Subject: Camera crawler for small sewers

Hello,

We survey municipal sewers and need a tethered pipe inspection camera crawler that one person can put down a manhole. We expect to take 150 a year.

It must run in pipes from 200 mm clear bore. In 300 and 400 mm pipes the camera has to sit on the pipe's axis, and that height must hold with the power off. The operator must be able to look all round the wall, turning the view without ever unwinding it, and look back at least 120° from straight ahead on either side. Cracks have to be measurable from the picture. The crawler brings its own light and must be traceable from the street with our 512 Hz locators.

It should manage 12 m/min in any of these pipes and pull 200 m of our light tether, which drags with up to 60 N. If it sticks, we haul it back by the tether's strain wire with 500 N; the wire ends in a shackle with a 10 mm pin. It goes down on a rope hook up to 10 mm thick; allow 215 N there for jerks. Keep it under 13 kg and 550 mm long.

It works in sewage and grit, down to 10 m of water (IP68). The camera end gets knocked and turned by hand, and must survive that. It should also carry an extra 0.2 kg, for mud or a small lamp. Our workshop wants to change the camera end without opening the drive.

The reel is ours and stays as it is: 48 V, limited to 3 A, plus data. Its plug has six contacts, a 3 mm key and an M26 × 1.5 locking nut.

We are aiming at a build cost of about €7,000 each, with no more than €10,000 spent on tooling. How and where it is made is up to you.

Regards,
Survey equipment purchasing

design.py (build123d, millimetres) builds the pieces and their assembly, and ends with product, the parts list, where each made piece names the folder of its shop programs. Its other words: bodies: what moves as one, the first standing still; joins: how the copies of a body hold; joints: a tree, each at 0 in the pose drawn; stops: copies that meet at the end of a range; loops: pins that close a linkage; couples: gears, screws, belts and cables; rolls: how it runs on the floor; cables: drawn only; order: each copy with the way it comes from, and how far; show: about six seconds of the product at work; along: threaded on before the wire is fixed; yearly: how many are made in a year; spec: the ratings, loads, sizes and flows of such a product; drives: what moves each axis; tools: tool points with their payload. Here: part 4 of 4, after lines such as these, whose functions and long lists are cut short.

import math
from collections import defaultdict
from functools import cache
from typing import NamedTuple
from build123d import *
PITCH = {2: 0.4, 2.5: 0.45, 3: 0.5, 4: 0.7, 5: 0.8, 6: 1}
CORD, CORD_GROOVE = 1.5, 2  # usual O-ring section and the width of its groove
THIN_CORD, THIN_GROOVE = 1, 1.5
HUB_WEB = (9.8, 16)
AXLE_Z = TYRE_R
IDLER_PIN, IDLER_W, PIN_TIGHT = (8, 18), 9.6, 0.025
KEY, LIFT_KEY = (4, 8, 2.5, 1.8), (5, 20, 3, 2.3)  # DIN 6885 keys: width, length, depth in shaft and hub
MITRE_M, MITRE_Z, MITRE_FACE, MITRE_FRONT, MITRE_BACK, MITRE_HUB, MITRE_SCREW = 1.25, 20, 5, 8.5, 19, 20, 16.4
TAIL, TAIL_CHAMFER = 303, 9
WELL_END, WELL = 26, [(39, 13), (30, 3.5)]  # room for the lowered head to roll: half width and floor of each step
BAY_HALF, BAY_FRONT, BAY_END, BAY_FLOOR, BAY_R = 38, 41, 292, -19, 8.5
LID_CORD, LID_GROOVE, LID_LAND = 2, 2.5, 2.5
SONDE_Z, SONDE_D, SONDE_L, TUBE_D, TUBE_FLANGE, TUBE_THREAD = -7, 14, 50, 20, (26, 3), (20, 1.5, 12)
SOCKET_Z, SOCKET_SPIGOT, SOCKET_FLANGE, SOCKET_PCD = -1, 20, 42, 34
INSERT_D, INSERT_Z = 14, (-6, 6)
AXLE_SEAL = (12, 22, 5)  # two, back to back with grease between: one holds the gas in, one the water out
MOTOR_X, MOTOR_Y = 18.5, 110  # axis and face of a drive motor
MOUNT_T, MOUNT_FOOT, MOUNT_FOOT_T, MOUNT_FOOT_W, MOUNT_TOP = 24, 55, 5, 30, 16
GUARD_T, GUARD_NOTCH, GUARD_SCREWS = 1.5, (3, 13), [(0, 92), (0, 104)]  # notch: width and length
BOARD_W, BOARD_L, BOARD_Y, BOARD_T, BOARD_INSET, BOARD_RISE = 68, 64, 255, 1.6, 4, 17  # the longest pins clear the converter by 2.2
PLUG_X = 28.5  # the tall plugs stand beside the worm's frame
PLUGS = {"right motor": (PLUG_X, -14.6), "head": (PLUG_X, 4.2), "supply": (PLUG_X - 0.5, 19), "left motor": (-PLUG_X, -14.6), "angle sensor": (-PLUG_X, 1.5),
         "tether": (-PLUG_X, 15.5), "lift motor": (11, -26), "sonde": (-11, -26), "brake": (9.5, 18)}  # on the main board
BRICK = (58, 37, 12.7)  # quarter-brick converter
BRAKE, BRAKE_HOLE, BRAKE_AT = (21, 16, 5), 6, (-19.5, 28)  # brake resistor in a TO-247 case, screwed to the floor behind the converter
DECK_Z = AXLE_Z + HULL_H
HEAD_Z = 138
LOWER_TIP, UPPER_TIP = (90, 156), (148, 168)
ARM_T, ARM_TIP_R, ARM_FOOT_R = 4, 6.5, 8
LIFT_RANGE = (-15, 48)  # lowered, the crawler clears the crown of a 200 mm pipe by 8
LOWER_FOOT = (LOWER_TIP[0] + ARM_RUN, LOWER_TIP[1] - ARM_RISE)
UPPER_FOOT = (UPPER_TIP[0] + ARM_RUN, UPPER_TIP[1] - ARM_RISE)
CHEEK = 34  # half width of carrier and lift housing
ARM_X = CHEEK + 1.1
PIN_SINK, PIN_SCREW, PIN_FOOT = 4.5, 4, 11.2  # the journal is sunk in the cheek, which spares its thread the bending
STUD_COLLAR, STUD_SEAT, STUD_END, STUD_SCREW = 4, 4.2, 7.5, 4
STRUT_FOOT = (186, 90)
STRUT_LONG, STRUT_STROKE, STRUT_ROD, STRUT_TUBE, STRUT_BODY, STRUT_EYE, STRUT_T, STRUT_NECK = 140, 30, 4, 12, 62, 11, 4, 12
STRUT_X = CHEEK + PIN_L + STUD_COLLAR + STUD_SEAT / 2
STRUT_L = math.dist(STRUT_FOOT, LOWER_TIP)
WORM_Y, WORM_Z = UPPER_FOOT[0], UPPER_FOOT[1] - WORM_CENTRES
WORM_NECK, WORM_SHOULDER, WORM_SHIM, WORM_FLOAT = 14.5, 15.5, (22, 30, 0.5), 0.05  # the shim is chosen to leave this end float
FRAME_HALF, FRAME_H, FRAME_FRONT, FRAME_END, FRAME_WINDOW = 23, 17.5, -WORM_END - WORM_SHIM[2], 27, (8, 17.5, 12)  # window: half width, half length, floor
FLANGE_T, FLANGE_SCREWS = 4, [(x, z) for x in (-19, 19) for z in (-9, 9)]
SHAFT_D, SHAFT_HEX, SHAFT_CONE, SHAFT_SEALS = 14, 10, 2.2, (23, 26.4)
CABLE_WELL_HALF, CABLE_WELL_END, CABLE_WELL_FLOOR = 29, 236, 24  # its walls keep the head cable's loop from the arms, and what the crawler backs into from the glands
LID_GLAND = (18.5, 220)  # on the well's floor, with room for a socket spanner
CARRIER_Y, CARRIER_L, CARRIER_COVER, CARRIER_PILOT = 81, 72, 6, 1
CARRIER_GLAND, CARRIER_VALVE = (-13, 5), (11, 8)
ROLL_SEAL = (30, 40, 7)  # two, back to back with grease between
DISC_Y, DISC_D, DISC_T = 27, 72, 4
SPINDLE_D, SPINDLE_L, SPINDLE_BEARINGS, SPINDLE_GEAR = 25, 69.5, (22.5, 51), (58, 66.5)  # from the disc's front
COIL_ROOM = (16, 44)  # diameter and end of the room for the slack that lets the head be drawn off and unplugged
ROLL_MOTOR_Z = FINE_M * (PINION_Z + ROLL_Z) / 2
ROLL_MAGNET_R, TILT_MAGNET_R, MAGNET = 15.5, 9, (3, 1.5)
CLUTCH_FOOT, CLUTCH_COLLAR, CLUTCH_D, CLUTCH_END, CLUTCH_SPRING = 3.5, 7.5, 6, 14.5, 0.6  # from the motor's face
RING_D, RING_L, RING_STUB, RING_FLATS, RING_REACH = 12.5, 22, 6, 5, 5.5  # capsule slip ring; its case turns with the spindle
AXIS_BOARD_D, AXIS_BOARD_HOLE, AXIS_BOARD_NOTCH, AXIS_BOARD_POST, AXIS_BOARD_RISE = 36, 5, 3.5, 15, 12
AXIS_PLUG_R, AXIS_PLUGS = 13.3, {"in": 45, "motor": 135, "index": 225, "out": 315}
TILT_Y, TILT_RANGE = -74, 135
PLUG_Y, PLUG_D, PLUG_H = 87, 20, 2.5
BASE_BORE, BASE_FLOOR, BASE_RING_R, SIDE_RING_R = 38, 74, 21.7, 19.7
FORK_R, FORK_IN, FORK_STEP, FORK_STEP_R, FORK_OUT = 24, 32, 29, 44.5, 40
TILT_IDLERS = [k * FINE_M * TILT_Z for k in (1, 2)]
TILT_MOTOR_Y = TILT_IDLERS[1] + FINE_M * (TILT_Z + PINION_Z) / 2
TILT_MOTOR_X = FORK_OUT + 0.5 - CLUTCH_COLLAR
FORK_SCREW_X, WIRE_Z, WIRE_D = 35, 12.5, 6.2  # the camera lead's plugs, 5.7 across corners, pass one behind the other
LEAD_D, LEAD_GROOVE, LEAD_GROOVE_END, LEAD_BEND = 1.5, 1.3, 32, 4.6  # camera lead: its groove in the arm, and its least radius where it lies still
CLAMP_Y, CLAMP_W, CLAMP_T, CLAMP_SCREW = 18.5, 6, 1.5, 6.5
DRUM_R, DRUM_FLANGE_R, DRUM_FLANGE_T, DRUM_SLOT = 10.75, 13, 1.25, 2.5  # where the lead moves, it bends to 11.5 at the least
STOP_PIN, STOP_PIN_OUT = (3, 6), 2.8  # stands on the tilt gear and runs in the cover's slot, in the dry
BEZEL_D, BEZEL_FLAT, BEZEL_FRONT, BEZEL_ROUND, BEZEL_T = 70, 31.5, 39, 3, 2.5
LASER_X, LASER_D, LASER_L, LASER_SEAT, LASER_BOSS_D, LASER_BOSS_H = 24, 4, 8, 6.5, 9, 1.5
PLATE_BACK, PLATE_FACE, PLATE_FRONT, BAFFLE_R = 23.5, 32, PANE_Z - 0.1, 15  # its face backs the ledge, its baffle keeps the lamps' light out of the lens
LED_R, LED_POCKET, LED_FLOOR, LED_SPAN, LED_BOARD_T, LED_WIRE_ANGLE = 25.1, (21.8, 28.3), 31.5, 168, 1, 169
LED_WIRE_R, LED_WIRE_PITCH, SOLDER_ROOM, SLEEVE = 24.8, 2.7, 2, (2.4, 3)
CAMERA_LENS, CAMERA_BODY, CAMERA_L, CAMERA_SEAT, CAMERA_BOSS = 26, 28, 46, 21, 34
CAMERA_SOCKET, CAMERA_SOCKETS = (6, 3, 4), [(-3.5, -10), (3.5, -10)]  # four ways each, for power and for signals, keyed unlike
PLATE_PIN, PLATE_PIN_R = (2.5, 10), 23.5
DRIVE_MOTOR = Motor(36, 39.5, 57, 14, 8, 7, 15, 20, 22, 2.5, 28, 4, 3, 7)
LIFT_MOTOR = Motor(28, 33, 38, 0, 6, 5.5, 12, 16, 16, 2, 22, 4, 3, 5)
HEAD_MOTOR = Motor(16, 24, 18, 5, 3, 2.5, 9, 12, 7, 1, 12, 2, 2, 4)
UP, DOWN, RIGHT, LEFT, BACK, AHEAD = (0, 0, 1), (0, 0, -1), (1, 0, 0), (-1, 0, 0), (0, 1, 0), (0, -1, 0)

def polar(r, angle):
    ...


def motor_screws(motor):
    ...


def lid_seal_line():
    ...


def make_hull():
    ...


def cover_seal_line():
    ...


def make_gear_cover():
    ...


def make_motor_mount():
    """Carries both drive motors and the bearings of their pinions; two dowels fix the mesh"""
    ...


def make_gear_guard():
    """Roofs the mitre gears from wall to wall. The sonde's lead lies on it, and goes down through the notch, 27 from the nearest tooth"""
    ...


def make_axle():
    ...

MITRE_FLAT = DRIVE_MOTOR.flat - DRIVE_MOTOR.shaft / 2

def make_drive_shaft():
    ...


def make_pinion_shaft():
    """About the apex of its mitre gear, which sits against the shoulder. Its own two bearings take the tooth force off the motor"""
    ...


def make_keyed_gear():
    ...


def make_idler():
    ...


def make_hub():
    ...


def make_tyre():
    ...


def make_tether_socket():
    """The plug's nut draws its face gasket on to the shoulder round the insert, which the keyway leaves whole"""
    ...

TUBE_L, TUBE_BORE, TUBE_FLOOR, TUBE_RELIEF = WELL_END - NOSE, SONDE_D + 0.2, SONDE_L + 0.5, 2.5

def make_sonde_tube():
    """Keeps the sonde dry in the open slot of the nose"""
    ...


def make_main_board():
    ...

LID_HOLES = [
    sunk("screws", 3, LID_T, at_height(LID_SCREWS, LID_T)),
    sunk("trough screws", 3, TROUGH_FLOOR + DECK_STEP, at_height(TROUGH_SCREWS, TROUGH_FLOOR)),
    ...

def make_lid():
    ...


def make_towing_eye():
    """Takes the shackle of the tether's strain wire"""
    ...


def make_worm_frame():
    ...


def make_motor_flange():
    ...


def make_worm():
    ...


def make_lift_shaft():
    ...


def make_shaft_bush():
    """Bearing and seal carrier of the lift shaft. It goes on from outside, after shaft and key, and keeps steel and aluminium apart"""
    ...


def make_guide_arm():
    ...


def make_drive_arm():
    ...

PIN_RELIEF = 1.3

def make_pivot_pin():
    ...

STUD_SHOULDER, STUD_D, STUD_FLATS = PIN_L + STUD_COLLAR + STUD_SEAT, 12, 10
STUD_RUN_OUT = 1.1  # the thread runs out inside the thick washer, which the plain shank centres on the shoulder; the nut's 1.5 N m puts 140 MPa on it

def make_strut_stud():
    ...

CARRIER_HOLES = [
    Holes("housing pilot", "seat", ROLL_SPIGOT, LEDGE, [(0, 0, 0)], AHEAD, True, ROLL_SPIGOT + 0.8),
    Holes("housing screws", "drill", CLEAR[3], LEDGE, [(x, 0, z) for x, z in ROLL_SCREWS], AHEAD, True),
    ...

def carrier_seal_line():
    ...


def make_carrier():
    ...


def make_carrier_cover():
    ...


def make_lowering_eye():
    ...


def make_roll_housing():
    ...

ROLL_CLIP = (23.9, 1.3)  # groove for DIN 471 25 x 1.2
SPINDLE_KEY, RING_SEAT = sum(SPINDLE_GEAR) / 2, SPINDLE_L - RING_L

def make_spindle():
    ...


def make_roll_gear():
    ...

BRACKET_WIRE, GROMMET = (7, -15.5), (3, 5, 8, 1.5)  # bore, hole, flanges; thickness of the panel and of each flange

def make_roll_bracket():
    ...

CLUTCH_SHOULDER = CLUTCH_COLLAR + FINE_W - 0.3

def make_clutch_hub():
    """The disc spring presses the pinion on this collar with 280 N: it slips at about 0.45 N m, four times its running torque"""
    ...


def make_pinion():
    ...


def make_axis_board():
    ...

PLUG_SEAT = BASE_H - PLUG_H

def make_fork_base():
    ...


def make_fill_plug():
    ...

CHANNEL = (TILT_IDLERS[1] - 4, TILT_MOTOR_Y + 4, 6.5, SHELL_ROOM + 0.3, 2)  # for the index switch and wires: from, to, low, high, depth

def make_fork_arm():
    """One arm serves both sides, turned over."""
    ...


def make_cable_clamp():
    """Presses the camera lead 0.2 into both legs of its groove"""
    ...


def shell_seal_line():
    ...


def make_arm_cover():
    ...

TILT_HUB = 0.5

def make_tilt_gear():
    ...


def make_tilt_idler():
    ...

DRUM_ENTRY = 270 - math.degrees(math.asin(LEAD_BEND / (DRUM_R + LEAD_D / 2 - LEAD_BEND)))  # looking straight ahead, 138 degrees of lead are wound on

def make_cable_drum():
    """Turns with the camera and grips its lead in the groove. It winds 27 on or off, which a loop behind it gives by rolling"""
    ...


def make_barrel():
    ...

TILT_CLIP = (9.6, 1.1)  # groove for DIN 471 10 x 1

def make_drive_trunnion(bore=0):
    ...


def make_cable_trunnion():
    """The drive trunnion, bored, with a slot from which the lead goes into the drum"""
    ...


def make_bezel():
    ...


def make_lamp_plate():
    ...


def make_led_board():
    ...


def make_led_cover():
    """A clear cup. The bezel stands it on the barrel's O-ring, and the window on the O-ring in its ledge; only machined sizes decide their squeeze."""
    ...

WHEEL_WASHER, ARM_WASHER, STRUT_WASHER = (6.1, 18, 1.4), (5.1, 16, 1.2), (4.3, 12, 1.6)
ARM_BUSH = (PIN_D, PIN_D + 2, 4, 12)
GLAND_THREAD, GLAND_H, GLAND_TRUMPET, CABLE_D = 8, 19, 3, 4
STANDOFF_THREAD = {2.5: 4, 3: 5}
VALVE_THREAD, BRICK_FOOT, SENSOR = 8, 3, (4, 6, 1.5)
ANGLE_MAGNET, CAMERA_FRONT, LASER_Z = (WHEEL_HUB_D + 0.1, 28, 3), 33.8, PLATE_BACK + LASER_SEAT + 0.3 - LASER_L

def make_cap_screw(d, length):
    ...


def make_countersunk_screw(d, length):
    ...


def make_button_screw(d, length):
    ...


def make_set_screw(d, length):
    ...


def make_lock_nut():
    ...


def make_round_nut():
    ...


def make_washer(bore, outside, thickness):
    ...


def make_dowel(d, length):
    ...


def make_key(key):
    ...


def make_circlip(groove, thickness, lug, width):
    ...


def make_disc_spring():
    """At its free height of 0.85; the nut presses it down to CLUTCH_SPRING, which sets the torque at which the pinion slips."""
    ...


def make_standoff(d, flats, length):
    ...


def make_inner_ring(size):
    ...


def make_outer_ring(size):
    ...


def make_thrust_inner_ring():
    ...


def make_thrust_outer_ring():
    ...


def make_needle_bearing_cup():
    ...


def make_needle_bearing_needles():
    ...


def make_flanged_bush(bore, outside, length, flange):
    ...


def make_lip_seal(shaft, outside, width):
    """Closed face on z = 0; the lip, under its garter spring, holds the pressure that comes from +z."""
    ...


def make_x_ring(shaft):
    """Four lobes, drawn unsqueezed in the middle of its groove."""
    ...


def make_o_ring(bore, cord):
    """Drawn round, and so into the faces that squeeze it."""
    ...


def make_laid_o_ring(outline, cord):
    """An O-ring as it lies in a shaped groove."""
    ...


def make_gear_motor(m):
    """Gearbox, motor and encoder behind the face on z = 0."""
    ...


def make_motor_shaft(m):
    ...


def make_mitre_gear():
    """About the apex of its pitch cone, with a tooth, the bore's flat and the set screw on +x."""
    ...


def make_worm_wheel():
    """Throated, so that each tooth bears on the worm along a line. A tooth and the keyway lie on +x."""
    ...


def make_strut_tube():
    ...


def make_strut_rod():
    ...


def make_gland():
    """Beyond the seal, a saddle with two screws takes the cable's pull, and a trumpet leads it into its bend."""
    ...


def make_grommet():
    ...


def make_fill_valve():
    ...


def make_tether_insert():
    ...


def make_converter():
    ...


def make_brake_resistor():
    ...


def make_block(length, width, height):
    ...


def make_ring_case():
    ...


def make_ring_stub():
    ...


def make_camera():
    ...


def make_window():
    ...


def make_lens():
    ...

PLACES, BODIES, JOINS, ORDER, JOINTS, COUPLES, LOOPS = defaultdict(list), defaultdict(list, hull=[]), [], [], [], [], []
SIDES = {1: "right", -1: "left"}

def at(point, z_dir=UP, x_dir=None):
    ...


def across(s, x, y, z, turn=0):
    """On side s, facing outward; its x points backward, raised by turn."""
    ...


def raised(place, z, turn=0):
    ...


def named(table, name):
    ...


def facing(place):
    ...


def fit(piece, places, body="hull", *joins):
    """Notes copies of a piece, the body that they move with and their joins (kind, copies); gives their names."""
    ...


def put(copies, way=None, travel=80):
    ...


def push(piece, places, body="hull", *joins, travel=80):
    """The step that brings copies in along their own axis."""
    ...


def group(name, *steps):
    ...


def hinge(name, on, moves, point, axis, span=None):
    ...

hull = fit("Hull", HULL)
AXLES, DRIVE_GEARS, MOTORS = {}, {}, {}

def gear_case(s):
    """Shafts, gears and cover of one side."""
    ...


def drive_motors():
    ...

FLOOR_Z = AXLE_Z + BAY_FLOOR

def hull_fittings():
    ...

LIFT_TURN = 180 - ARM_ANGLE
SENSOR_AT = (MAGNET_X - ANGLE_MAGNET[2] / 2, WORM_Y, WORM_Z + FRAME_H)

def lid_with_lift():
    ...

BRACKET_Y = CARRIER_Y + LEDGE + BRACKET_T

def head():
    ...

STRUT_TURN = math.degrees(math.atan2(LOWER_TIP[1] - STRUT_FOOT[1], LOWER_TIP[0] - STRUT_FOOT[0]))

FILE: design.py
def lift_arms(s):
    """Gives the steps before the head is set between the arms, and those after."""
    side, out = SIDES[s], (s, 0, 0)
    guide, tube, rod = f"{side} guide arm", f"{side} strut", f"{side} strut rod"

    def arm(piece, foot, body, pivots):
        copy = fit(piece, across(s, ARM_X, *foot, LIFT_TURN), body)
        return put(group(f"{side} {piece.lower()}", put(copy), push("Arm bush", [at((s * ARM_X, *p), (-s, 0, 0)) for p in pivots], body, ("press", copy))), out)

    hinge(guide, "hull", guide, (s * ARM_X, *LOWER_FOOT), LEFT)
    hinge(tube, "hull", tube, (s * STRUT_X, *STRUT_FOOT), LEFT)
    JOINTS.append({"name": rod, "type": "slide", "on": tube, "moves": rod, "at": [s * STRUT_X, *LOWER_TIP], "axis": [0, *polar(1, STRUT_TURN)],
                   "range": [STRUT_LONG - STRUT_STROKE - STRUT_L, STRUT_LONG - STRUT_L]})
    LOOPS.extend({"between": [link, "carrier"], "at": [s * x, *LOWER_TIP], "axis": list(RIGHT)} for link, x in ((guide, ARM_X), (rod, STRUT_X)))
    ends, hub = ((STRUT_FOOT, "hull"), (LOWER_TIP, "carrier")), across(s, ARM_X + ARM_T, *UPPER_FOOT)
    strut = fit("Strut tube", across(s, STRUT_X, *STRUT_FOOT, STRUT_TURN), tube) + fit("Strut rod", across(s, STRUT_X, *LOWER_TIP, STRUT_TURN + 180), rod)
    return ([arm("Drive arm", UPPER_FOOT, "lift", [UPPER_TIP]), push("Arm washer", hub, "lift"), push("Button screw M5x10", raised(hub, ARM_WASHER[2]), "lift")],
            [push("Pivot pin", across(s, CHEEK, *UPPER_TIP), "carrier"), arm("Guide arm", LOWER_FOOT, guide, [LOWER_FOOT, LOWER_TIP]), push("Pivot pin", across(s, CHEEK, *LOWER_FOOT)),
             *[push("Strut stud", across(s, CHEEK, *p), body) for p, body in ends], put(strut, out),
             *[push(piece, across(s, CHEEK + STUD_SHOULDER + z, *p), body) for piece, z in (("Strut washer", 0), ("Lock nut M4", STRUT_WASHER[2])) for p, body in ends]])


TYRES = {}


def wheel(body, place):
    hub = fit("Hub", place, body)
    TYRES[body] = fit("Tyre", place, body, ("overmould", hub))
    return [put(group(f"{body} tyre", put(hub), {"put": TYRES[body], "in_place": "poured"}), facing(place)),  # the rubber is pressed and cured on the hub
            push("Wheel washer", raised(place, HUB_WEB[1]), body), push("Button screw M6x12", raised(place, HUB_WEB[1] + WHEEL_WASHER[2]), body)]


STEPS = [put(hull), *gear_case(1), *gear_case(-1), *drive_motors(), *hull_fittings(), *lid_with_lift()]
HEAD, ARMS = head(), [lift_arms(s) for s in SIDES]
STEPS += [*ARMS[0][0], *ARMS[1][0], put(HEAD, UP, 150), *ARMS[0][1], *ARMS[1][1], *[step for body, place in AXLES.items() for step in wheel(body, place)]]


def placed(piece, shape):
    return [place * shape for place in PLACES[piece]]


if __name__ == "__main__":
    assembly = Compound(children=[
        *placed("Hull", make_hull()),  # Hull
        *placed("Gear cover", make_gear_cover()),  # Gear cover
        *placed("Motor mount", make_motor_mount()),  # Motor mount
        *placed("Gear guard", make_gear_guard()),  # Gear guard
        *placed("Axle", make_axle()),  # Axle
        *placed("Drive shaft", make_drive_shaft()),  # Drive shaft
        *placed("Pinion shaft", make_pinion_shaft()),  # Pinion shaft
        *placed("Keyed gear", make_keyed_gear()),  # Keyed gear
        *placed("Idler", make_idler()),  # Idler
        *placed("Hub", make_hub()),  # Hub
        *placed("Tyre", make_tyre()),  # Tyre
        *placed("Tether socket", make_tether_socket()),  # Tether socket
        *placed("Sonde tube", make_sonde_tube()),  # Sonde tube
        *placed("Main board", make_main_board()),  # Main board
        *placed("Lid", make_lid()),  # Lid
        *placed("Towing eye", make_towing_eye()),  # Towing eye
        *placed("Worm frame", make_worm_frame()),  # Worm frame
        *placed("Motor flange", make_motor_flange()),  # Motor flange
        *placed("Worm", make_worm()),  # Worm
        *placed("Lift shaft", make_lift_shaft()),  # Lift shaft
        *placed("Shaft bush", make_shaft_bush()),  # Shaft bush
        *placed("Guide arm", make_guide_arm()),  # Guide arm
        *placed("Drive arm", make_drive_arm()),  # Drive arm
        *placed("Pivot pin", make_pivot_pin()),  # Pivot pin
        *placed("Strut stud", make_strut_stud()),  # Strut stud
        *placed("Carrier", make_carrier()),  # Carrier
        *placed("Carrier cover", make_carrier_cover()),  # Carrier cover
        *placed("Lowering eye", make_lowering_eye()),  # Lowering eye
        *placed("Roll housing", make_roll_housing()),  # Roll housing
        *placed("Spindle", make_spindle()),  # Spindle
        *placed("Roll gear", make_roll_gear()),  # Roll gear
        *placed("Roll bracket", make_roll_bracket()),  # Roll bracket
        *placed("Clutch hub", make_clutch_hub()),  # Clutch hub
        *placed("Pinion", make_pinion()),  # Pinion
        *placed("Axis board", make_axis_board()),  # Axis board
        *placed("Fork base", make_fork_base()),  # Fork base
        *placed("Fill plug", make_fill_plug()),  # Fill plug
        *placed("Fork arm", make_fork_arm()),  # Fork arm
        *placed("Arm cover", make_arm_cover()),  # Arm cover
        *placed("Tilt gear", make_tilt_gear()),  # Tilt gear
        *placed("Tilt idler", make_tilt_idler()),  # Tilt idler
        *placed("Cable drum", make_cable_drum()),  # Cable drum
        *placed("Cable clamp", make_cable_clamp()),  # Cable clamp
        *placed("Barrel", make_barrel()),  # Barrel
        *placed("Drive trunnion", make_drive_trunnion()),  # Drive trunnion
        *placed("Cable trunnion", make_cable_trunnion()),  # Cable trunnion
        *placed("Bezel", make_bezel()),  # Bezel
        *placed("Lamp plate", make_lamp_plate()),  # Lamp plate
        *placed("LED board", make_led_board()),  # LED board
        *placed("LED cover", make_led_cover()),  # LED cover
        *placed("Drive motor", make_gear_motor(DRIVE_MOTOR)),  # Drive motor
        *placed("Drive motor shaft", make_motor_shaft(DRIVE_MOTOR)),  # Drive motor shaft
        *placed("Lift motor", make_gear_motor(LIFT_MOTOR)),  # Lift motor
        *placed("Lift motor shaft", make_motor_shaft(LIFT_MOTOR)),  # Lift motor shaft
        *placed("Head motor", make_gear_motor(HEAD_MOTOR)),  # Head motor
        *placed("Head motor shaft", make_motor_shaft(HEAD_MOTOR)),  # Head motor shaft
        *placed("Bearing 7200 outer ring", make_thrust_outer_ring()),  # Bearing 7200 outer ring
        *placed("Bearing 7200 inner ring", make_thrust_inner_ring()),  # Bearing 7200 inner ring
        *placed("Bearing 6800 outer ring", make_outer_ring("6800")),  # Bearing 6800 outer ring
        *placed("Bearing 6800 inner ring", make_inner_ring("6800")),  # Bearing 6800 inner ring
        *placed("Bearing 6801 outer ring", make_outer_ring("6801")),  # Bearing 6801 outer ring
        *placed("Bearing 6801 inner ring", make_inner_ring("6801")),  # Bearing 6801 inner ring
        *placed("Bearing 6901 outer ring", make_outer_ring("6901")),  # Bearing 6901 outer ring
        *placed("Bearing 6901 inner ring", make_inner_ring("6901")),  # Bearing 6901 inner ring
        *placed("Bearing 6805 outer ring", make_outer_ring("6805")),  # Bearing 6805 outer ring
        *placed("Bearing 6805 inner ring", make_inner_ring("6805")),  # Bearing 6805 inner ring
        *placed("Mitre gear", make_mitre_gear()),  # Mitre gear
        *placed("Worm wheel", make_worm_wheel()),  # Worm wheel
        *placed("Worm shim", make_washer(*WORM_SHIM)),  # Worm shim
        *placed("Strut tube", make_strut_tube()),  # Strut tube
        *placed("Strut rod", make_strut_rod()),  # Strut rod
        *placed("Idler bearing cup", make_needle_bearing_cup()),  # Idler bearing cup
        *placed("Idler bearing needles", make_needle_bearing_needles()),  # Idler bearing needles
        *placed("Arm bush", make_flanged_bush(*ARM_BUSH)),  # Arm bush
        *placed("Axle seal", make_lip_seal(*AXLE_SEAL)),  # Axle seal
        *placed("Roll seal", make_lip_seal(*ROLL_SEAL)),  # Roll seal
        *placed("X-ring", make_x_ring(SHAFT_D)),  # X-ring
        *placed("Lid O-ring", make_laid_o_ring(lid_seal_line(), LID_CORD)),  # Lid O-ring
        *placed("Cover O-ring", make_laid_o_ring(cover_seal_line(), CORD)),  # Cover O-ring
        *placed("Carrier O-ring", make_laid_o_ring(carrier_seal_line(), CORD)),  # Carrier O-ring
        *placed("Arm O-ring", make_laid_o_ring(shell_seal_line(), THIN_CORD)),  # Arm O-ring
        *placed("O-ring 8x1.5", make_o_ring(8, CORD)),  # O-ring 8x1.5
        *placed("O-ring 15x1.5", make_o_ring(15, CORD)),  # O-ring 15x1.5
        *placed("O-ring 17.5x1.5", make_o_ring(17.5, CORD)),  # O-ring 17.5x1.5
        *placed("O-ring 19.5x1.5", make_o_ring(19.5, CORD)),  # O-ring 19.5x1.5
        *placed("O-ring 20x1.5", make_o_ring(20, CORD)),  # O-ring 20x1.5
        *placed("O-ring 34x1.5", make_o_ring(34, CORD)),  # O-ring 34x1.5
        *placed("O-ring 38x1.5", make_o_ring(38, CORD)),  # O-ring 38x1.5
        *placed("O-ring 42x1.5", make_o_ring(42, CORD)),  # O-ring 42x1.5
        *placed("O-ring 54x1.5", make_o_ring(54, CORD)),  # O-ring 54x1.5
        *placed("O-ring 57x1.5", make_o_ring(57, CORD)),  # O-ring 57x1.5
        *placed("Converter", make_converter()),  # Converter
        *placed("Brake resistor", make_brake_resistor()),  # Brake resistor
        *placed("Tether insert", make_tether_insert()),  # Tether insert
        *placed("Fill valve", make_fill_valve()),  # Fill valve
        *placed("Cable gland", make_gland()),  # Cable gland
        *placed("Grommet", make_grommet()),  # Grommet
        *placed("Wire sleeve", make_washer(*SLEEVE, LED_FLOOR - SOLDER_ROOM - PLATE_BACK)),  # Wire sleeve
        *placed("Sonde", make_dowel(SONDE_D, SONDE_L)),  # Sonde
        *placed("Desiccant", make_block(22, 11, 7)),  # Desiccant
        *placed("Angle magnet", make_washer(*ANGLE_MAGNET)),  # Angle magnet
        *placed("Angle sensor", make_block(*SENSOR)),  # Angle sensor
        *placed("Index magnet", make_dowel(*MAGNET)),  # Index magnet
        *placed("Index switch", make_block(4, 3, 1.5)),  # Index switch
        *placed("Slip ring", make_ring_case()),  # Slip ring
        *placed("Slip ring rotor", make_ring_stub()),  # Slip ring rotor
        *placed("Camera", make_camera()),  # Camera
        *placed("Camera lens", make_lens()),  # Camera lens
        *placed("Window", make_window()),  # Window
        *placed("Laser", make_dowel(LASER_D, LASER_L)),  # Laser
        *placed("Key", make_key(KEY)),  # Key
        *placed("Lift key", make_key(LIFT_KEY)),  # Lift key
        *placed("Idler pin", make_dowel(*IDLER_PIN)),  # Idler pin
        *placed("Stop pin", make_dowel(*STOP_PIN)),  # Stop pin
        *placed("Dowel 2.5x10", make_dowel(*PLATE_PIN)),  # Dowel 2.5x10
        *placed("Dowel 3x8", make_dowel(3, 8)),  # Dowel 3x8
        *placed("Dowel 3x12", make_dowel(3, 12)),  # Dowel 3x12
        *placed("Circlip 25", make_circlip(ROLL_CLIP[0], 1.2, 4.4, 3)),  # Circlip 25
        *placed("Circlip 10", make_circlip(TILT_CLIP[0], 1, 3.3, 1.8)),  # Circlip 10
        *placed("Clutch spring", make_disc_spring()),  # Clutch spring
        *placed("Clutch nut", make_round_nut()),  # Clutch nut
        *placed("Wheel washer", make_washer(*WHEEL_WASHER)),  # Wheel washer
        *placed("Arm washer", make_washer(*ARM_WASHER)),  # Arm washer
        *placed("Strut washer", make_washer(*STRUT_WASHER)),  # Strut washer
        *placed("Lock nut M4", make_lock_nut()),  # Lock nut M4
        *placed("Standoff M3x17", make_standoff(3, 5.5, BOARD_RISE)),  # Standoff M3x17
        *placed("Standoff M2.5x12", make_standoff(2.5, 5, AXIS_BOARD_RISE)),  # Standoff M2.5x12
        *placed("Cap screw M2x6", make_cap_screw(2, 6)),  # Cap screw M2x6
        *placed("Cap screw M2x10", make_cap_screw(2, 10)),  # Cap screw M2x10
        *placed("Cap screw M3x8", make_cap_screw(3, 8)),  # Cap screw M3x8
        *placed("Cap screw M3x10", make_cap_screw(3, 10)),  # Cap screw M3x10
        *placed("Cap screw M3x14", make_cap_screw(3, 14)),  # Cap screw M3x14
        *placed("Cap screw M3x25", make_cap_screw(3, 25)),  # Cap screw M3x25
        *placed("Cap screw M3x30", make_cap_screw(3, 30)),  # Cap screw M3x30
        *placed("Countersunk screw M2x6", make_countersunk_screw(2, 6)),  # Countersunk screw M2x6
        *placed("Countersunk screw M2.5x12", make_countersunk_screw(2.5, 12)),  # Countersunk screw M2.5x12
        *placed("Countersunk screw M3x8", make_countersunk_screw(3, 8)),  # Countersunk screw M3x8
        *placed("Countersunk screw M3x10", make_countersunk_screw(3, 10)),  # Countersunk screw M3x10
        *placed("Button screw M2.5x5", make_button_screw(2.5, 5)),  # Button screw M2.5x5
        *placed("Button screw M3x6", make_button_screw(3, 6)),  # Button screw M3x6
        *placed("Button screw M5x10", make_button_screw(5, 10)),  # Button screw M5x10
        *placed("Button screw M6x12", make_button_screw(6, 12)),  # Button screw M6x12
        *placed("Set screw M3x4", make_set_screw(3, 4)),  # Set screw M3x4
        *placed("Set screw M3x6", make_set_screw(3, 6)),  # Set screw M3x6
    ])


# ---------------------------------------------------------------- product

def made(material, finish, *pieces):
    return {piece: {"folder": piece.lower().replace(" ", "_"), "material": material, "finish": finish} for piece in pieces}


def thread(male, d, start, end, pitch=None):
    return {"male": male, "d": d, "pitch": pitch or PITCH[d], "from": list(start), "to": list(end)}


def unit(name, material, finish, grams, **more):
    return {"bought": name, "material": material, "finish": finish, "grams": grams, **more}


def gear_motor(piece, m, rating, grams, shaft_grams):
    name = f"brushed DC motor with planetary gearbox, {m.d} mm, 24 V, {rating}"
    return {piece: unit(name, "steel and zinc", "steel", grams, threads=[thread(False, m.screw, (x, y, 0), (x, y, -m.deep)) for x, y in motor_screws(m)]),
            f"{piece} shaft": unit(name, "steel C45", "steel", shaft_grams)}


def standoff(d, length, flats, grams):
    return unit(f"brass board spacer M{d} x {length}, male-female, {flats} across flats", "brass", "brass", grams,
                threads=[thread(True, d, (0, 0, 0), (0, 0, -STANDOFF_THREAD[d])), thread(False, d, (0, 0, length), (0, 0, length - 2 * d))])


ALUMINIUM, STAINLESS, BRASS, RUBBER = "aluminium 6061-T6", "stainless steel 316", "brass C360", "rubber NBR"
STANDARDS = {"Cap screw": "ISO4762", "Countersunk screw": "ISO10642", "Button screw": "ISO7380", "Set screw": "ISO4026", "Dowel": "ISO2338"}
GAS_STRUT = f"gas spring with eyes {STRUT_ROD}/{STRUT_TUBE}, stroke {STRUT_STROKE}, length {STRUT_LONG}, 80 N, stainless"
SLIP_RING = "capsule slip ring 12.5 mm without flange, 12 ways, 2 A"
THRUST_BEARING = "angular contact ball bearing 7200 B, 10 x 30 x 9, 40 degrees, static 3.3 kN"
NEEDLE_BEARING = "drawn cup needle bearing HK0808, 8 x 12 x 8"
CAMERA_BLOCK = "colour zoom camera block 28 x 28, 9 to 28 V, 2 W"
PIECES = {
    **made(ALUMINIUM, "nickel", "Hull", "Gear cover", "Lid", "Carrier", "Carrier cover", "Fork base", "Fork arm", "Arm cover"),
    **made(ALUMINIUM, "aluminium", "Motor mount", "Worm frame", "Motor flange", "Roll bracket", "Hub"),
    **made(ALUMINIUM, "black anodised", "Guide arm", "Drive arm", "Lamp plate"),
    **made(STAINLESS, "stainless steel", "Drive shaft", "Tether socket", "Towing eye", "Pivot pin", "Strut stud", "Lowering eye", "Roll housing", "Clutch hub", "Fill plug", "Barrel", "Bezel"),
    **made(STAINLESS, "stainless steel", "Axle", "Lift shaft", "Spindle", "Drive trunnion", "Cable trunnion"),  # ground and hard chromed where seals run
    **made("alloy steel 42CrMo4", "steel", "Keyed gear", "Idler", "Worm", "Pinion shaft"),
    **made("acetal (POM)", "black plastic", "Shaft bush", "Gear guard", "Cable drum", "Cable clamp"),
    **made(BRASS, "brass", "Roll gear", "Pinion", "Tilt gear", "Tilt idler"),
    **made(RUBBER, "black rubber", "Tyre"),  # 65 Shore A
    **made("PVC", "dark grey plastic", "Sonde tube"),
    **made("acrylic", "clear", "LED cover"),
    **made("FR4", "green", "Main board", "Axis board"),
    **made("FR4", "white", "LED board"),
    **{piece: {"bought": f"{STANDARDS[kind]} {size}", "material": STAINLESS, "finish": "stainless steel"}
       for piece in PLACES for kind, _, size in [piece.rpartition(" ")] if kind in STANDARDS},
    **{piece: {"bought": f"ORING {piece.split()[1]}", "material": RUBBER} for piece in PLACES if piece.startswith("O-ring")},
    **{piece: {"bought": f"BEARING {piece.split()[1]}"} for piece in PLACES if piece.startswith("Bearing 6")},
    "Bearing 7200 outer ring": unit(THRUST_BEARING, "bearing steel 100Cr6", "bright steel", 19),
    "Bearing 7200 inner ring": unit(THRUST_BEARING, "bearing steel 100Cr6", "bright steel", 11),
    "Idler bearing cup": unit(NEEDLE_BEARING, "case-hardened sheet steel", "bright steel", 1.49),
    "Idler bearing needles": unit(NEEDLE_BEARING, "bearing steel 100Cr6 needles in a steel cage", "bright steel", 1.22),
    **gear_motor("Drive motor", DRIVE_MOTOR, "70 rpm, 2.8 N m, encoder", 408.7, 11),
    **gear_motor("Lift motor", LIFT_MOTOR, "43 rpm, 0.8 N m", 170.8, 5.3),
    **gear_motor("Head motor", HEAD_MOTOR, "12 rpm, 0.3 N m, encoder", 42, 1),
    "Idler pin": unit("hardened dowel pin 8 h6 x 18, ground, 60 HRC", "bearing steel 100Cr6", "bright steel", 7),
    "Stop pin": {"bought": "ISO2338 3x6", "material": STAINLESS, "finish": "stainless steel"},
    "Lock nut M4": {"bought": "ISO10511 M4", "material": STAINLESS, "finish": "stainless steel"},
    "Strut washer": unit("thick washer DIN 7349 M4, 4.3 x 12 x 1.6, A4", STAINLESS, "stainless steel", 1.3),
    "Index magnet": {"bought": "MAGNET 3x1.5"},
    "Wheel washer": unit("serrated conical lock washer NF E25-511 L, M6, 18 x 1.4, A4", STAINLESS, "stainless steel", 2.5),  # drawn pressed flat
    "Arm washer": unit("serrated conical lock washer NF E25-511 L, M5, 16 x 1.2, A4", STAINLESS, "stainless steel", 1.7),  # drawn pressed flat
    "Key": unit("parallel key DIN6885 A 4 x 4 x 8, steel C45", "steel C45", "bright steel", 0.9),
    "Lift key": unit("parallel key DIN6885 A 5 x 5 x 20, steel C45", "steel C45", "bright steel", 3.7),
    "Worm shim": unit("shim ring 22 x 30 x 0.5, steel, DIN 988", "steel", "bright steel", 1.3),
    "Circlip 25": unit("shaft circlip DIN 471 25 x 1.2, groove 23.9 x 1.3", "spring steel", "blackened spring steel", 1.8),
    "Circlip 10": unit("shaft circlip DIN 471 10 x 1, groove 9.6 x 1.1", "spring steel", "blackened spring steel", 0.4),
    "Clutch spring": unit("disc spring DIN 2093 B, 12.5 x 6.2 x 0.5, 293 N", "spring steel 51CrV4", "phosphated, dark grey", 0.36, flexible=True),
    "Clutch nut": unit("slotted round panel nut M6x0.5, 8 wide, 2 thick, brass", "brass", "nickel", 0.4, threads=[thread(False, CLUTCH_D, (0, 0, 0), (0, 0, 2), 0.5)]),
    "Standoff M3x17": standoff(3, BOARD_RISE, 5.5, 3.7),
    "Standoff M2.5x12": standoff(2.5, AXIS_BOARD_RISE, 5, 2.2),
    "Arm bush": unit("flanged plain bush 6 x 8 x 4, flange 12, plastic", "filled pa6 with solid lubricant", "dark grey plastic", 0.2),
    "Axle seal": unit("rotary shaft seal 12 x 22 x 5, type A-P for pressure, nbr, stainless spring", RUBBER, "black rubber", 3),
    "Roll seal": unit("rotary shaft seal 30 x 40 x 7, type A-P for pressure, nbr, stainless spring", RUBBER, "black rubber", 8.5),
    "X-ring": unit("X-ring 14 x 1.78, NBR", RUBBER, "black rubber", 0.15),
    "Lid O-ring": unit("O-ring 206 x 2, NBR", RUBBER, "black rubber", 2.4),
    "Cover O-ring": unit("O-ring 165 x 1.5, NBR", RUBBER, "black rubber", 1.1),
    "Carrier O-ring": unit("O-ring 60 x 1.5, NBR", RUBBER, "black rubber", 0.4),
    "Arm O-ring": unit("O-ring 85 x 1, NBR", RUBBER, "black rubber", 0.25),
    "Mitre gear": unit("mitre gear module 1.25, 20 teeth, hardened, D-bore 8", "steel C45", "blackened steel", 22,
                       threads=[thread(False, 3, (MITRE_HUB / 2, 0, MITRE_SCREW), (MITRE_FLAT, 0, MITRE_SCREW))]),
    "Worm wheel": unit("throated worm wheel module 1.5, 28 teeth, for a single-start worm of 25, bore 14 with keyway", "aluminium bronze", "bronze", 154),
    "Strut tube": unit(GAS_STRUT, STAINLESS, "black paint", 26),
    "Strut rod": unit(GAS_STRUT, STAINLESS, "black paint", 9),
    "Cable gland": unit("brass cable gland M12 x 1.5 with strain-relief clamp and bend-protection trumpet, cable 3 to 6.5 mm, IP68", "brass", "nickel-plated", 20,
                        threads=[thread(True, 12, (0, 0, 0), (0, 0, -GLAND_THREAD), 1.5)]),

    "Grommet": unit("rubber grommet for a 5 mm hole, 5 x 3, 1.5 mm panel", "rubber", "black rubber", 0.19, flexible=True),
    "Wire sleeve": unit("silicone sleeve 3 x 2.4, cut to 6", "silicone", "black rubber", 0.02),
    "Fill valve": unit("tank valve M8 x 1 with seal and cap", STAINLESS, "stainless steel", 12, threads=[thread(True, 8, (0, 0, 0), (0, 0, -VALVE_THREAD), 1)]),
    "Tether insert": unit("sealed plug insert with locating lug, 6 pins, 48 V 7 A", "PBT-GF30", "black plastic", 4),
    "Converter": unit("DC-DC converter, isolated, quarter brick, 36 to 75 V in, 24 V 6 A out, with leads", "aluminium and potting", "black plastic", 75),
    "Brake resistor": unit("thick-film power resistor 15 ohm, TO-247 with insulated base, 100 W on a heat sink, with leads", "ceramic and epoxy", "black plastic", 4),
    "Sonde": unit("locating sonde 512 Hz, 14 x 50, 24 V 0.5 W", "ferrite and epoxy", "black plastic", 25),
    "Desiccant": unit("silica gel pack 2 g, self-adhesive", "silica gel", "white plastic", 2),
    "Angle magnet": unit("ring magnet 28 x 22 x 3, magnetised across, neodymium", "neodymium", "nickel", 5.2),
    "Angle sensor": unit("off-axis Hall angle sensor 3.3 V, with leads", "epoxy", "black plastic", 0.1),
    "Index switch": unit("Hall switch 3.3 V, with leads", "epoxy", "black plastic", 0.1),
    "Slip ring": unit(SLIP_RING, "PBT-GF30", "black plastic", 7),
    "Slip ring rotor": unit(SLIP_RING, "PBT-GF30", "black plastic", 2),
    "Camera": unit(CAMERA_BLOCK, "aluminium and plastics", "black plastic", 60),
    "Camera lens": unit(CAMERA_BLOCK, "glass", "#1c1713 glass", 4),
    "Window": unit("sapphire window 39 x 2 with a black border", "glass", "clear", 9.5),
    "Laser": unit("boresighted laser diode module 650 nm 1 mW, 4 x 8, with its own driver, 3.3 V 20 mA", "brass", "brass", 0.6),
}

for piece, planned in {
    "Hull": [thread(False, TUBE_THREAD[0], (0, WELL_END, SONDE_Z), (0, BAY_FRONT, SONDE_Z), TUBE_THREAD[1])],
    "Sonde tube": [thread(True, TUBE_THREAD[0], (0, 0, -TUBE_RELIEF), (0, 0, -TUBE_THREAD[2]), TUBE_THREAD[1])],
    "Lid": [thread(False, h.d, (x, y, z), (x - h.out[0] * h.depth, y, z)) for h in named(LID_HOLES, "pivots") for x, y, z in h.spots],
    "Carrier": [thread(False, h.d, (x, y, z), (x - h.out[0] * h.depth, y, z)) for h in named(CARRIER_HOLES, "pivots") for x, y, z in h.spots],
    "Pivot pin": [thread(True, PIN_SCREW, (0, 0, -PIN_SINK - PIN_RELIEF), (0, 0, -PIN_FOOT))],
    "Strut stud": [thread(True, PIN_SCREW, (0, 0, -PIN_SINK - PIN_RELIEF), (0, 0, -PIN_FOOT)), thread(True, STUD_SCREW, (0, 0, STUD_SHOULDER + STUD_RUN_OUT), (0, 0, STUD_SHOULDER + STUD_END))],
    "Fork base": [thread(False, 8, (0, PLUG_Y, PLUG_SEAT), (0, PLUG_Y, BASE_BORE / 2), 1)],
    "Fill plug": [thread(True, 8, (0, 0, -1.6), (0, 0, -6), 1)],
    "Clutch hub": [thread(True, CLUTCH_D, (0, 0, CLUTCH_SHOULDER + 0.8), (0, 0, CLUTCH_END), 0.5)],
}.items():
    PIECES[piece]["threads"] = planned


def lead(d, body, *points):
    """A cable through points (x, y, z, direction); a body's name among them holds for the points that follow."""
    through = []
    for point in points:
        if isinstance(point, str):
            body = point
        else:
            through.append([body, list(point[:3]), list(point[3])])
    return {"d": d, "finish": "black rubber", "through": through}


def coil(centre, first, second, r, start, end, climb=(0, 0, 0)):
    """Points of a cable on an arc about centre, between two angles from the first direction toward the second."""
    first, second, climb, count, points = Vector(first).normalized(), Vector(second).normalized(), Vector(climb), math.ceil(abs(end - start) / 23), []
    for k in range(count + 1):
        a, b = polar(r, start + (end - start) * k / count)
        way = (second * a - first * b) * math.radians(end - start) + climb
        points.append((*(Vector(centre) + first * a + second * b + climb * (k / count)), tuple(way.normalized())))
    return points


def u_turn(start, end, way):
    """Half a circle from one leg of a loop to the other; way is the direction of the first."""
    half = (Vector(start) - Vector(end)) / 2
    return coil(Vector(end) + half, half, way, half.length, 0, 180)


def on_main_board(plug, way, rise=0):
    return PLUGS[plug][0], BOARD_Y + PLUGS[plug][1], FLOOR_Z + BOARD_RISE + BOARD_T + rise, way


def on_axis_board(copy, plug, way, rise=0):
    return *(PLACES["Axis board"][copy] * Pos(*polar(AXIS_PLUG_R, AXIS_PLUGS[plug]), BOARD_T + rise)).position, way


def lift_lead(s):
    """Folded twice in the lid's right pocket."""
    x, y, z, _ = on_main_board("lift motor", UP)
    terminal, level, low, high = s * 0.33 * LIFT_MOTOR.d, WORM_Z - 5.5 + s, 71 + 0.7 * s, 77 + 0.7 * s
    inner, middle, outer = (x - 0.3 * s for x in (23, 27.3, 34.8))
    return lead(1.2, "hull", (x - s * 1.25, y, z, UP), (x - s * 1.25, y, z + 10, UP), (17 - s, 225, low - 2, (0.7, -0.6, 0.35)), (inner, 212, low, AHEAD),
                *u_turn((inner, 192, low), (middle, 192, high), AHEAD), *u_turn((middle, 228, high), (outer, 228, high), BACK), (outer, 174, high, AHEAD), (24, TERMINAL_Y, level + 1, (-1, 0, -0.2)),
                (terminal + 4, TERMINAL_Y, WORM_Z - 5.2 + 1.3 * min(s, 0), LEFT), (terminal, TERMINAL_Y, WORM_Z - 1.2, UP))


def camera_lead(s, z, *ends):
    """From the camera's back along its side s, at the height z, and on through places (out to the side, ahead of the tilt axis, height, direction)."""
    level = HEAD_Z + z
    return lead(0.6, "camera", (s * 6, CAMERA_BACK, level, BACK), (s * 11.5, CAMERA_BACK + 6, level, (s, 0, 0)), (s * 17, CAMERA_BACK, level, AHEAD), (s * 17.8, TILT_Y - 19, level, AHEAD),
                *[(s * x, TILT_Y - y, HEAD_Z + height, way) for x, y, height, way in ends])


def lamp_lead(s, pole):
    (x, z), pad = polar(-LED_WIRE_R, LED_WIRE_ANGLE), polar(-LED_WIRE_R - pole * LED_WIRE_PITCH / 2, LED_WIRE_ANGLE)
    z = s * (z + pole / 2)
    return camera_lead(s, z, (21.3, 22.1, z, (s, 0, 0)), (x, PLATE_BACK + 1, z, AHEAD), (x, LED_FLOOR - 2, z, AHEAD), (pad[0], LED_FLOOR, s * pad[1], AHEAD))


def tilt_loop():
    """The camera lead in the left arm: in its groove round the trunnion, under the clamp, through the rolling loop, and over the drum into the trunnion."""
    sunk_in, free, reach = -(FORK_OUT - LEAD_GROOVE + LEAD_D / 2), -(FORK_OUT + TILT_HUB + DRUM_FLANGE_T + LEAD_D / 2), DRUM_R + LEAD_D / 2
    entry = polar(reach - LEAD_BEND, DRUM_ENTRY)
    return [*coil((sunk_in + LEAD_BEND + 0.5, WIRE_Y - 2.4, HEAD_Z - WIRE_Z), BACK, LEFT, LEAD_BEND, 0, 90), (sunk_in, TILT_Y + CHANNEL[0] + 2, HEAD_Z - WIRE_Z, AHEAD),
            *coil((sunk_in, TILT_Y, HEAD_Z), BACK, DOWN, WIRE_Z, 90, 270), (sunk_in, TILT_Y + CLAMP_Y + CLAMP_W / 2, HEAD_Z + WIRE_Z, BACK),
            (free, TILT_Y + LEAD_GROOVE_END + 5, HEAD_Z + WIRE_Z, BACK), *u_turn((free, TILT_Y + LOOP_Y, HEAD_Z + WIRE_Z), (free, TILT_Y + LOOP_Y, HEAD_Z - reach), BACK),
            *coil((free, TILT_Y, HEAD_Z), BACK, DOWN, reach, 90, 180), "camera", *coil((free, TILT_Y + entry[0], HEAD_Z - entry[1]), BACK, DOWN, LEAD_BEND, DRUM_ENTRY, 360),
            *coil((free + LEAD_BEND, TILT_Y, HEAD_Z + LEAD_BEND - 1), LEFT, DOWN, LEAD_BEND, 0, 90)]


TILT_BOARD, ROLL_BOARD = 0, 1
LOOP_Y = 52  # where the rolling loop turns, looking straight ahead
SLACK_R, COIL_START = 6.6, 90  # of the coil in the spindle
TETHER_Y, TETHER_Z, BRICK_Z = TAIL + INSERT_Z[0], AXLE_Z + SOCKET_Z, FLOOR_Z + 7
MOTOR_END = MOTOR_Y + DRIVE_MOTOR.gear + DRIVE_MOTOR.can + DRIVE_MOTOR.encoder + DRIVE_MOTOR.d / 8
TERMINAL_Y = WORM_Y + FRAME_FRONT - FLANGE_T - LIFT_MOTOR.gear - LIFT_MOTOR.can - 3.5
GLAND_X, GLAND_Y, GLAND_Z = CARRIER_GLAND[0], CARRIER_Y + CARRIER_L + CARRIER_COVER + GLAND_H, HEAD_Z + CARRIER_GLAND[1]
CAMERA_BACK, WIRE_Y = TILT_Y + CAMERA_L - CAMERA_SEAT, TILT_Y + TILT_MOTOR_Y + 1
NOTCH = AXIS_BOARD_D / 2 - 2
ON_GUARD, SONDE_END = AXLE_Z + MOUNT_TOP + GUARD_T + 0.8, WELL_END - TUBE_FLOOR + SONDE_L

# Supply: 48 V at the socket; the reel limits it to 3 A, and the stop button there cuts it, and with it every drive.
# Converter: 48 V to 24 V, 6 A, to the main board. There each branch has a fast fuse of its own, small enough for the converter to blow it:
#   2.5 A for each wheel motor and for the brake chopper, 1 A for the lift, 1 A for the head, 0.25 A for the sonde, 0.25 A for the logic. A short in one leaves the others running.
#   Each board makes its own 3.3 V in a 0.5 A step-down module: 75 mA on the main board and 100 mA on the fork's, with the line driver talking and the lasers lit.
# Hauled back by the tether, the wheel motors feed up to 33 W into the rail, and so power the main board even with the supply cut.
#   Its comparator then switches the brake resistor on at 26.3 V and off at 25.6; that takes up to 46 W into the hull, and the camera never sees its limit of 28.
# Wheel motors, 24 V, 1.7 A rated: a DRV8871 each on the main board, limited to 1.9 A; encoders on the same six-way leads.
#   Their heat goes through vias, ground pours and the brass spacers into the hull, which so lies on the 24 V ground; the converter isolates it from the 48 V.
# Lift motor, 24 V, 0.3 A: a third DRV8871, limited to 0.45 A; the worm is its brake; the angle sensor goes to an analogue input.
# Sonde: 24 V, switched by a transistor on the main board; its plug is a two-way JST PH, the lift motor's an XH. Inclination is sensed on that board.
# Leak watch: the main board reads the hull's pressure and each axis board the head's, to 4 bar absolute; the fill is 1.7.
# Head cable: 24 V, 0.6 A, the RS-485 pair and the video pair to the carrier's axis board, and through the slip ring to the fork's.
#   It is a drag-chain cable in PUR with an aramid braid, which both glands clamp. 132 of it lie free in the lid's well, and bend to 18 at the least over the whole lift.
#   Its contacts go into their plugs after it is through the glands: a six-way JST PH at the main board, and a seven-way SH, as on the slip ring's front lead, at the axis board.
#   Neither fits a motor's socket: those are six-way XH in the hull and six-way SH in the head.
# The lid's three leads are folded in its side pockets: the lid is held 120 above the rails while they are plugged in.
# The slip ring's front lead is coiled in the spindle: the head is held 70 off the disc while it is plugged into the fork's board.
# Roll and tilt motors, 24 V, 0.1 A: the DRV8871 of their axis board, limited to 0.3 A; encoder and index switch on its inputs.
# Camera 24 V, lamps 24 V, 0.15 A, lasers in parallel on a switched 3.3 V, 40 mA: from the fork's board through the left trunnion, looped on at the camera's back.
#   That end of the lead has two small four-way plugs, JST SH and SUR, and slack to bring them out of the barrel's mouth.
CABLES = [
    lead(2.2, "hull", (-2.5, TETHER_Y, TETHER_Z - 2, AHEAD), (-2.5, TETHER_Y - 8, 43, (0, -0.7, -0.7)), (-2.5, TETHER_Y - 18, BRICK_Z, AHEAD), (-2.5, BOARD_Y + BRICK[1] / 2, BRICK_Z, AHEAD)),
    lead(2.2, "hull", (21, BOARD_Y + BRICK[1] / 2, BRICK_Z, BACK), (21, 281.5, BRICK_Z, BACK), (21, 289.3, 46, UP), (27.5, 288.5, 63, UP), (28, 281.3, 71, AHEAD),
         on_main_board("supply", DOWN, 14), on_main_board("supply", DOWN)),
    lead(2, "hull", (2, TETHER_Y, TETHER_Z + 2, AHEAD), (-4, 286, 54, (-0.7, -0.7, 0.2)), (-21, 283, 56, LEFT), (-PLUG_X, 283, 64, UP), (-PLUG_X, 276.8, 70.3, AHEAD),
         on_main_board("tether", DOWN, 14), on_main_board("tether", DOWN)),
    lead(1.5, "hull", on_main_board("brake", BACK, 3), *coil((PLUGS["brake"][0], 285, on_main_board("brake", BACK, -2)[2]), UP, BACK, 5, 0, 90), (PLUGS["brake"][0], 290, 43, DOWN),
         (1, BOARD_Y + BRAKE_AT[1], FLOOR_Z + BRAKE[2] / 2, (-1, -0.2, 0)), (BRAKE_AT[0] + BRAKE[0] - BRAKE_HOLE, BOARD_Y + BRAKE_AT[1] - 0.5, FLOOR_Z + BRAKE[2] / 2, LEFT)),
    *[lead(2, "hull", (s * MOTOR_X, MOTOR_END, AXLE_Z + 0.2 * DRIVE_MOTOR.d, BACK), (s * 23.5, 230, 62, (s * 0.7, 0.2, 0.7)), (s * PLUG_X, 234.5, 67, BACK),
           on_main_board(f"{side} motor", DOWN, 11), on_main_board(f"{side} motor", DOWN)) for s, side in SIDES.items()],
    *[lift_lead(s) for s in SIDES],
    lead(1.2, "hull", (SENSOR_AT[0], WORM_Y - SENSOR[1] / 2, SENSOR_AT[2] + 0.8, AHEAD), (SENSOR_AT[0], 237, 95, AHEAD), (-12.8, 230, 91.5, (-0.3, -0.7, -0.6)), (-19, 210, 76, AHEAD),
         *u_turn((-19, 175, 76), (-32, 175, 76), AHEAD), (-PLUG_X, 247, 75, BACK), on_main_board("angle sensor", DOWN, 16), on_main_board("angle sensor", DOWN)),
    lead(1.5, "hull", on_main_board("sonde", UP), on_main_board("sonde", UP, 10), (-17, 224.5, 67.5, (-0.6, -0.7, 0.3)), (-31, 205, 66, AHEAD), (-31, 130, 66, AHEAD), (-31, MOTOR_Y, ON_GUARD, AHEAD),
         *coil((0, BAY_FRONT + 11, ON_GUARD - 6), UP, AHEAD, 6, 0, 90), *coil((0, BAY_FRONT - 1, AXLE_Z + SONDE_Z + 6), BACK, DOWN, 6, 0, 90), (0, SONDE_END, AXLE_Z + SONDE_Z, AHEAD)),
    lead(CABLE_D, "hull", on_main_board("head", UP), *coil((PLUG_X, BOARD_Y + PLUGS["head"][1] - 13, 59.5), BACK, UP, 13, 0, 90), (PLUG_X + 1, 235, 72.5, (0.15, -1, 0)), (35.8, 197, 61.8, AHEAD),
         *u_turn((35.8, 180, 61.8), (16.5, 180, 76.8), AHEAD), *coil((LID_GLAND[0], LID_GLAND[1] - 12.5, 89.3), DOWN, BACK, 12.5, 0, 90),
         (*LID_GLAND, DECK_Z + CABLE_WELL_FLOOR + GLAND_H, UP), (14.5, 230, 141, (-0.44, 0.68, 0.59)), (-5, 243, 148, (-1, 0.13, 0.03)),
         "carrier", (-21.5, 237.5, 147.5, (-0.7, -0.7, -0.1)), (-26.5, 217, 145, (0.2, -1, -0.1)), (GLAND_X, GLAND_Y, GLAND_Z, AHEAD), (GLAND_X, CARRIER_Y + CARRIER_L - 2, GLAND_Z, AHEAD),
         on_axis_board(ROLL_BOARD, "in", AHEAD)),
    lead(1.5, "carrier", on_axis_board(ROLL_BOARD, "motor", BACK), (3, 139, HEAD_Z + 11, BACK),
         (0, BRACKET_Y + HEAD_MOTOR.gear + HEAD_MOTOR.can + HEAD_MOTOR.encoder / 2, HEAD_Z + ROLL_MOTOR_Z - 0.45 * HEAD_MOTOR.d, UP)),
    lead(2, "carrier", on_axis_board(ROLL_BOARD, "out", BACK), on_axis_board(ROLL_BOARD, "out", BACK, 5), (-5, 126, HEAD_Z - 14, (1, 0, -1)), (-0.5, 119, HEAD_Z - NOTCH - 2.5, AHEAD),
         (-0.5, 113, HEAD_Z - NOTCH - 2.5, AHEAD), (0, 108, HEAD_Z - 12.5, UP), (0, 108, HEAD_Z - 6, UP), (0, DISC_Y + SPINDLE_L + RING_REACH, HEAD_Z, AHEAD)),
    lead(0.8, "carrier", on_axis_board(ROLL_BOARD, "index", BACK), (4.7, 123, HEAD_Z - 12.7, (-1, 0, -0.7)), (0, 116, HEAD_Z - NOTCH, AHEAD), (0, 112, HEAD_Z - NOTCH, AHEAD),
         *[(BRACKET_WIRE[0], y, HEAD_Z + BRACKET_WIRE[1], AHEAD) for y in (BRACKET_Y + 2, BRACKET_Y - 2.2)], (4.5, 96.4, HEAD_Z - ROLL_MAGNET_R, LEFT), (2, 96.9, HEAD_Z - ROLL_MAGNET_R, LEFT)),
    lead(2, "fork", (0, DISC_Y + RING_SEAT, HEAD_Z, AHEAD), (2.9, 68.4, HEAD_Z + 0.5, (0.75, -0.65, 0.25)), (4.9, 60.8, HEAD_Z + 4.8, (-0.37, -0.8, 0.5)), *coil((0, DISC_Y + COIL_ROOM[1] - 14, HEAD_Z), RIGHT, UP, SLACK_R, COIL_START, COIL_START + 3 * 360, (0, -32, 0)),
         (-7.1, 23.8, HEAD_Z + 2.2, (-0.45, -0.05, -0.9)), on_axis_board(TILT_BOARD, "in", AHEAD)),
    lead(1.2, "fork", on_axis_board(TILT_BOARD, "motor", BACK), (-12.7, 22, HEAD_Z + 4.7, (-0.7, 0, -1)), (-NOTCH, 15, HEAD_Z, AHEAD), (-19.5, 5.5, HEAD_Z - 2, AHEAD),
         (TILT_MOTOR_X - HEAD_MOTOR.gear - HEAD_MOTOR.can - HEAD_MOTOR.encoder - 0.5, WIRE_Y - 2, HEAD_Z - 0.2 * HEAD_MOTOR.d, RIGHT)),
    lead(0.8, "fork", on_axis_board(TILT_BOARD, "index", BACK), (12.7, 22, HEAD_Z + 5.2, (0.7, 0, -1)), (NOTCH, 14, HEAD_Z + 1, AHEAD), (13, 8.5, HEAD_Z + 7, (-0.4, -0.4, 1)), (16, WIRE_Y, HEAD_Z + WIRE_Z, RIGHT),
         (36, WIRE_Y, HEAD_Z + WIRE_Z, RIGHT), (39, 0, HEAD_Z + WIRE_Z, AHEAD), (38.8, TILT_Y + TILT_IDLERS[1] + 2, HEAD_Z + TILT_MAGNET_R, AHEAD)),
    lead(1.5, "fork", on_axis_board(TILT_BOARD, "out", BACK), (13, 23, HEAD_Z - 1.5, (0.5, -0.1, 0.85)), (17.6, 16.5, HEAD_Z + 3.2, (0.3, -1, -0.15)), (11, 7.7, HEAD_Z - 10.2, (-0.9, -0.2, -0.4)),
         (-1, 6.6, HEAD_Z - 10.5, LEFT), (-14, WIRE_Y, HEAD_Z - WIRE_Z, LEFT), *tilt_loop(), (-22, TILT_Y, HEAD_Z - 1, RIGHT), (-15.1, TILT_Y + 5.2, HEAD_Z - 3.7, (0.15, 0.9, -0.3)), (-17, CAMERA_BACK, HEAD_Z - 4, BACK),
         *coil((0, CAMERA_BACK + 10, HEAD_Z), LEFT, UP, 15, 30, 200), (CAMERA_SOCKETS[0][0] + 7.5, CAMERA_BACK + 11.5, HEAD_Z + CAMERA_SOCKETS[0][1] - 1, LEFT),
         (CAMERA_SOCKETS[0][0], CAMERA_BACK + CAMERA_SOCKET[2], HEAD_Z + CAMERA_SOCKETS[0][1], AHEAD)),
    *[lamp_lead(s, pole) for s in SIDES for pole in (-1, 1)],
    *[camera_lead(s, pole, (21, 21.6, pole, (s, 0, 0)), (LASER_X - 0.6, LASER_Z, pole, (s, -1, 0))) for s in SIDES for pole in (-0.9, 0.9)],
]

product = {
    "name": "Pipe inspection camera crawler",
    "yearly": 150,
    "pieces": PIECES,
    "bodies": dict(BODIES),
    "joins": JOINS,  # set screws, pivot pins, strut studs and the motors' screws also go in with thread locker, which is not listed
    "joints": JOINTS,
    "stops": [{"joint": "lift", "at": LIFT_RANGE[1], "between": [f"Drive arm-{k}", "Lid-1"]} for k in (1, 2)],
    "loops": LOOPS,
    "couples": COUPLES,
    "rolls": {"along": list(AHEAD), "wheels": [[joint, *tyre] for joint, tyre in TYRES.items()]},
    "drives": [
        *[{"joint": f"{side} wheels", "by": MOTORS[side], "rated": 2.6, "peak": 3, "speed": 420} for side in SIDES.values()],
        {"joint": "lift", "by": MOTORS["lift"], "rated": 7, "peak": 11, "speed": 9},
        {"joint": "head roll", "by": MOTORS["roll"], "rated": 0.65, "peak": 1, "speed": 30},  # both peaks of the head are where its clutches slip
        {"joint": "head tilt", "by": MOTORS["tilt"], "rated": 0.45, "peak": 0.7, "speed": 42},
    ],
    "tools": [{"on": "Bezel-1", "at": [0, TILT_Y - BEZEL_FRONT, HEAD_Z], "payload_kg": 0.2}],
    "cables": CABLES,
    "order": ORDER + STEPS,
    "show": [
        {"light": True, "seconds": 0.3},
        {"move": {"roll": 250}, "seconds": 1.5},
        {"move": {"lift": 40}, "seconds": 1.2},
        {"move": {"head tilt": -90}, "seconds": 1},
        {"move": {"head roll": 360}, "seconds": 2, "steady": True},
        {"move": {"head tilt": 0, "lift": 0}, "seconds": 1},
    ],
    "spec": {
        "grams": 10000,
        "volts": 48,
        "ip": 68,  # to 10 m; hull and head are each filled with dry gas to 0.7 bar
        "loads": [
            {"on": "Lowering eye-1", "newtons": 215, "way": list(UP)},  # its own weight, with a jerk of the rope
            {"on": "Towing eye-1", "newtons": 500, "way": list(BACK)},  # hauled back by the tether
            *[{"in": housing, "bar": 0.7} for housing in ("Hull-1", "Carrier-1", "Barrel-1")],
        ],
    },
}
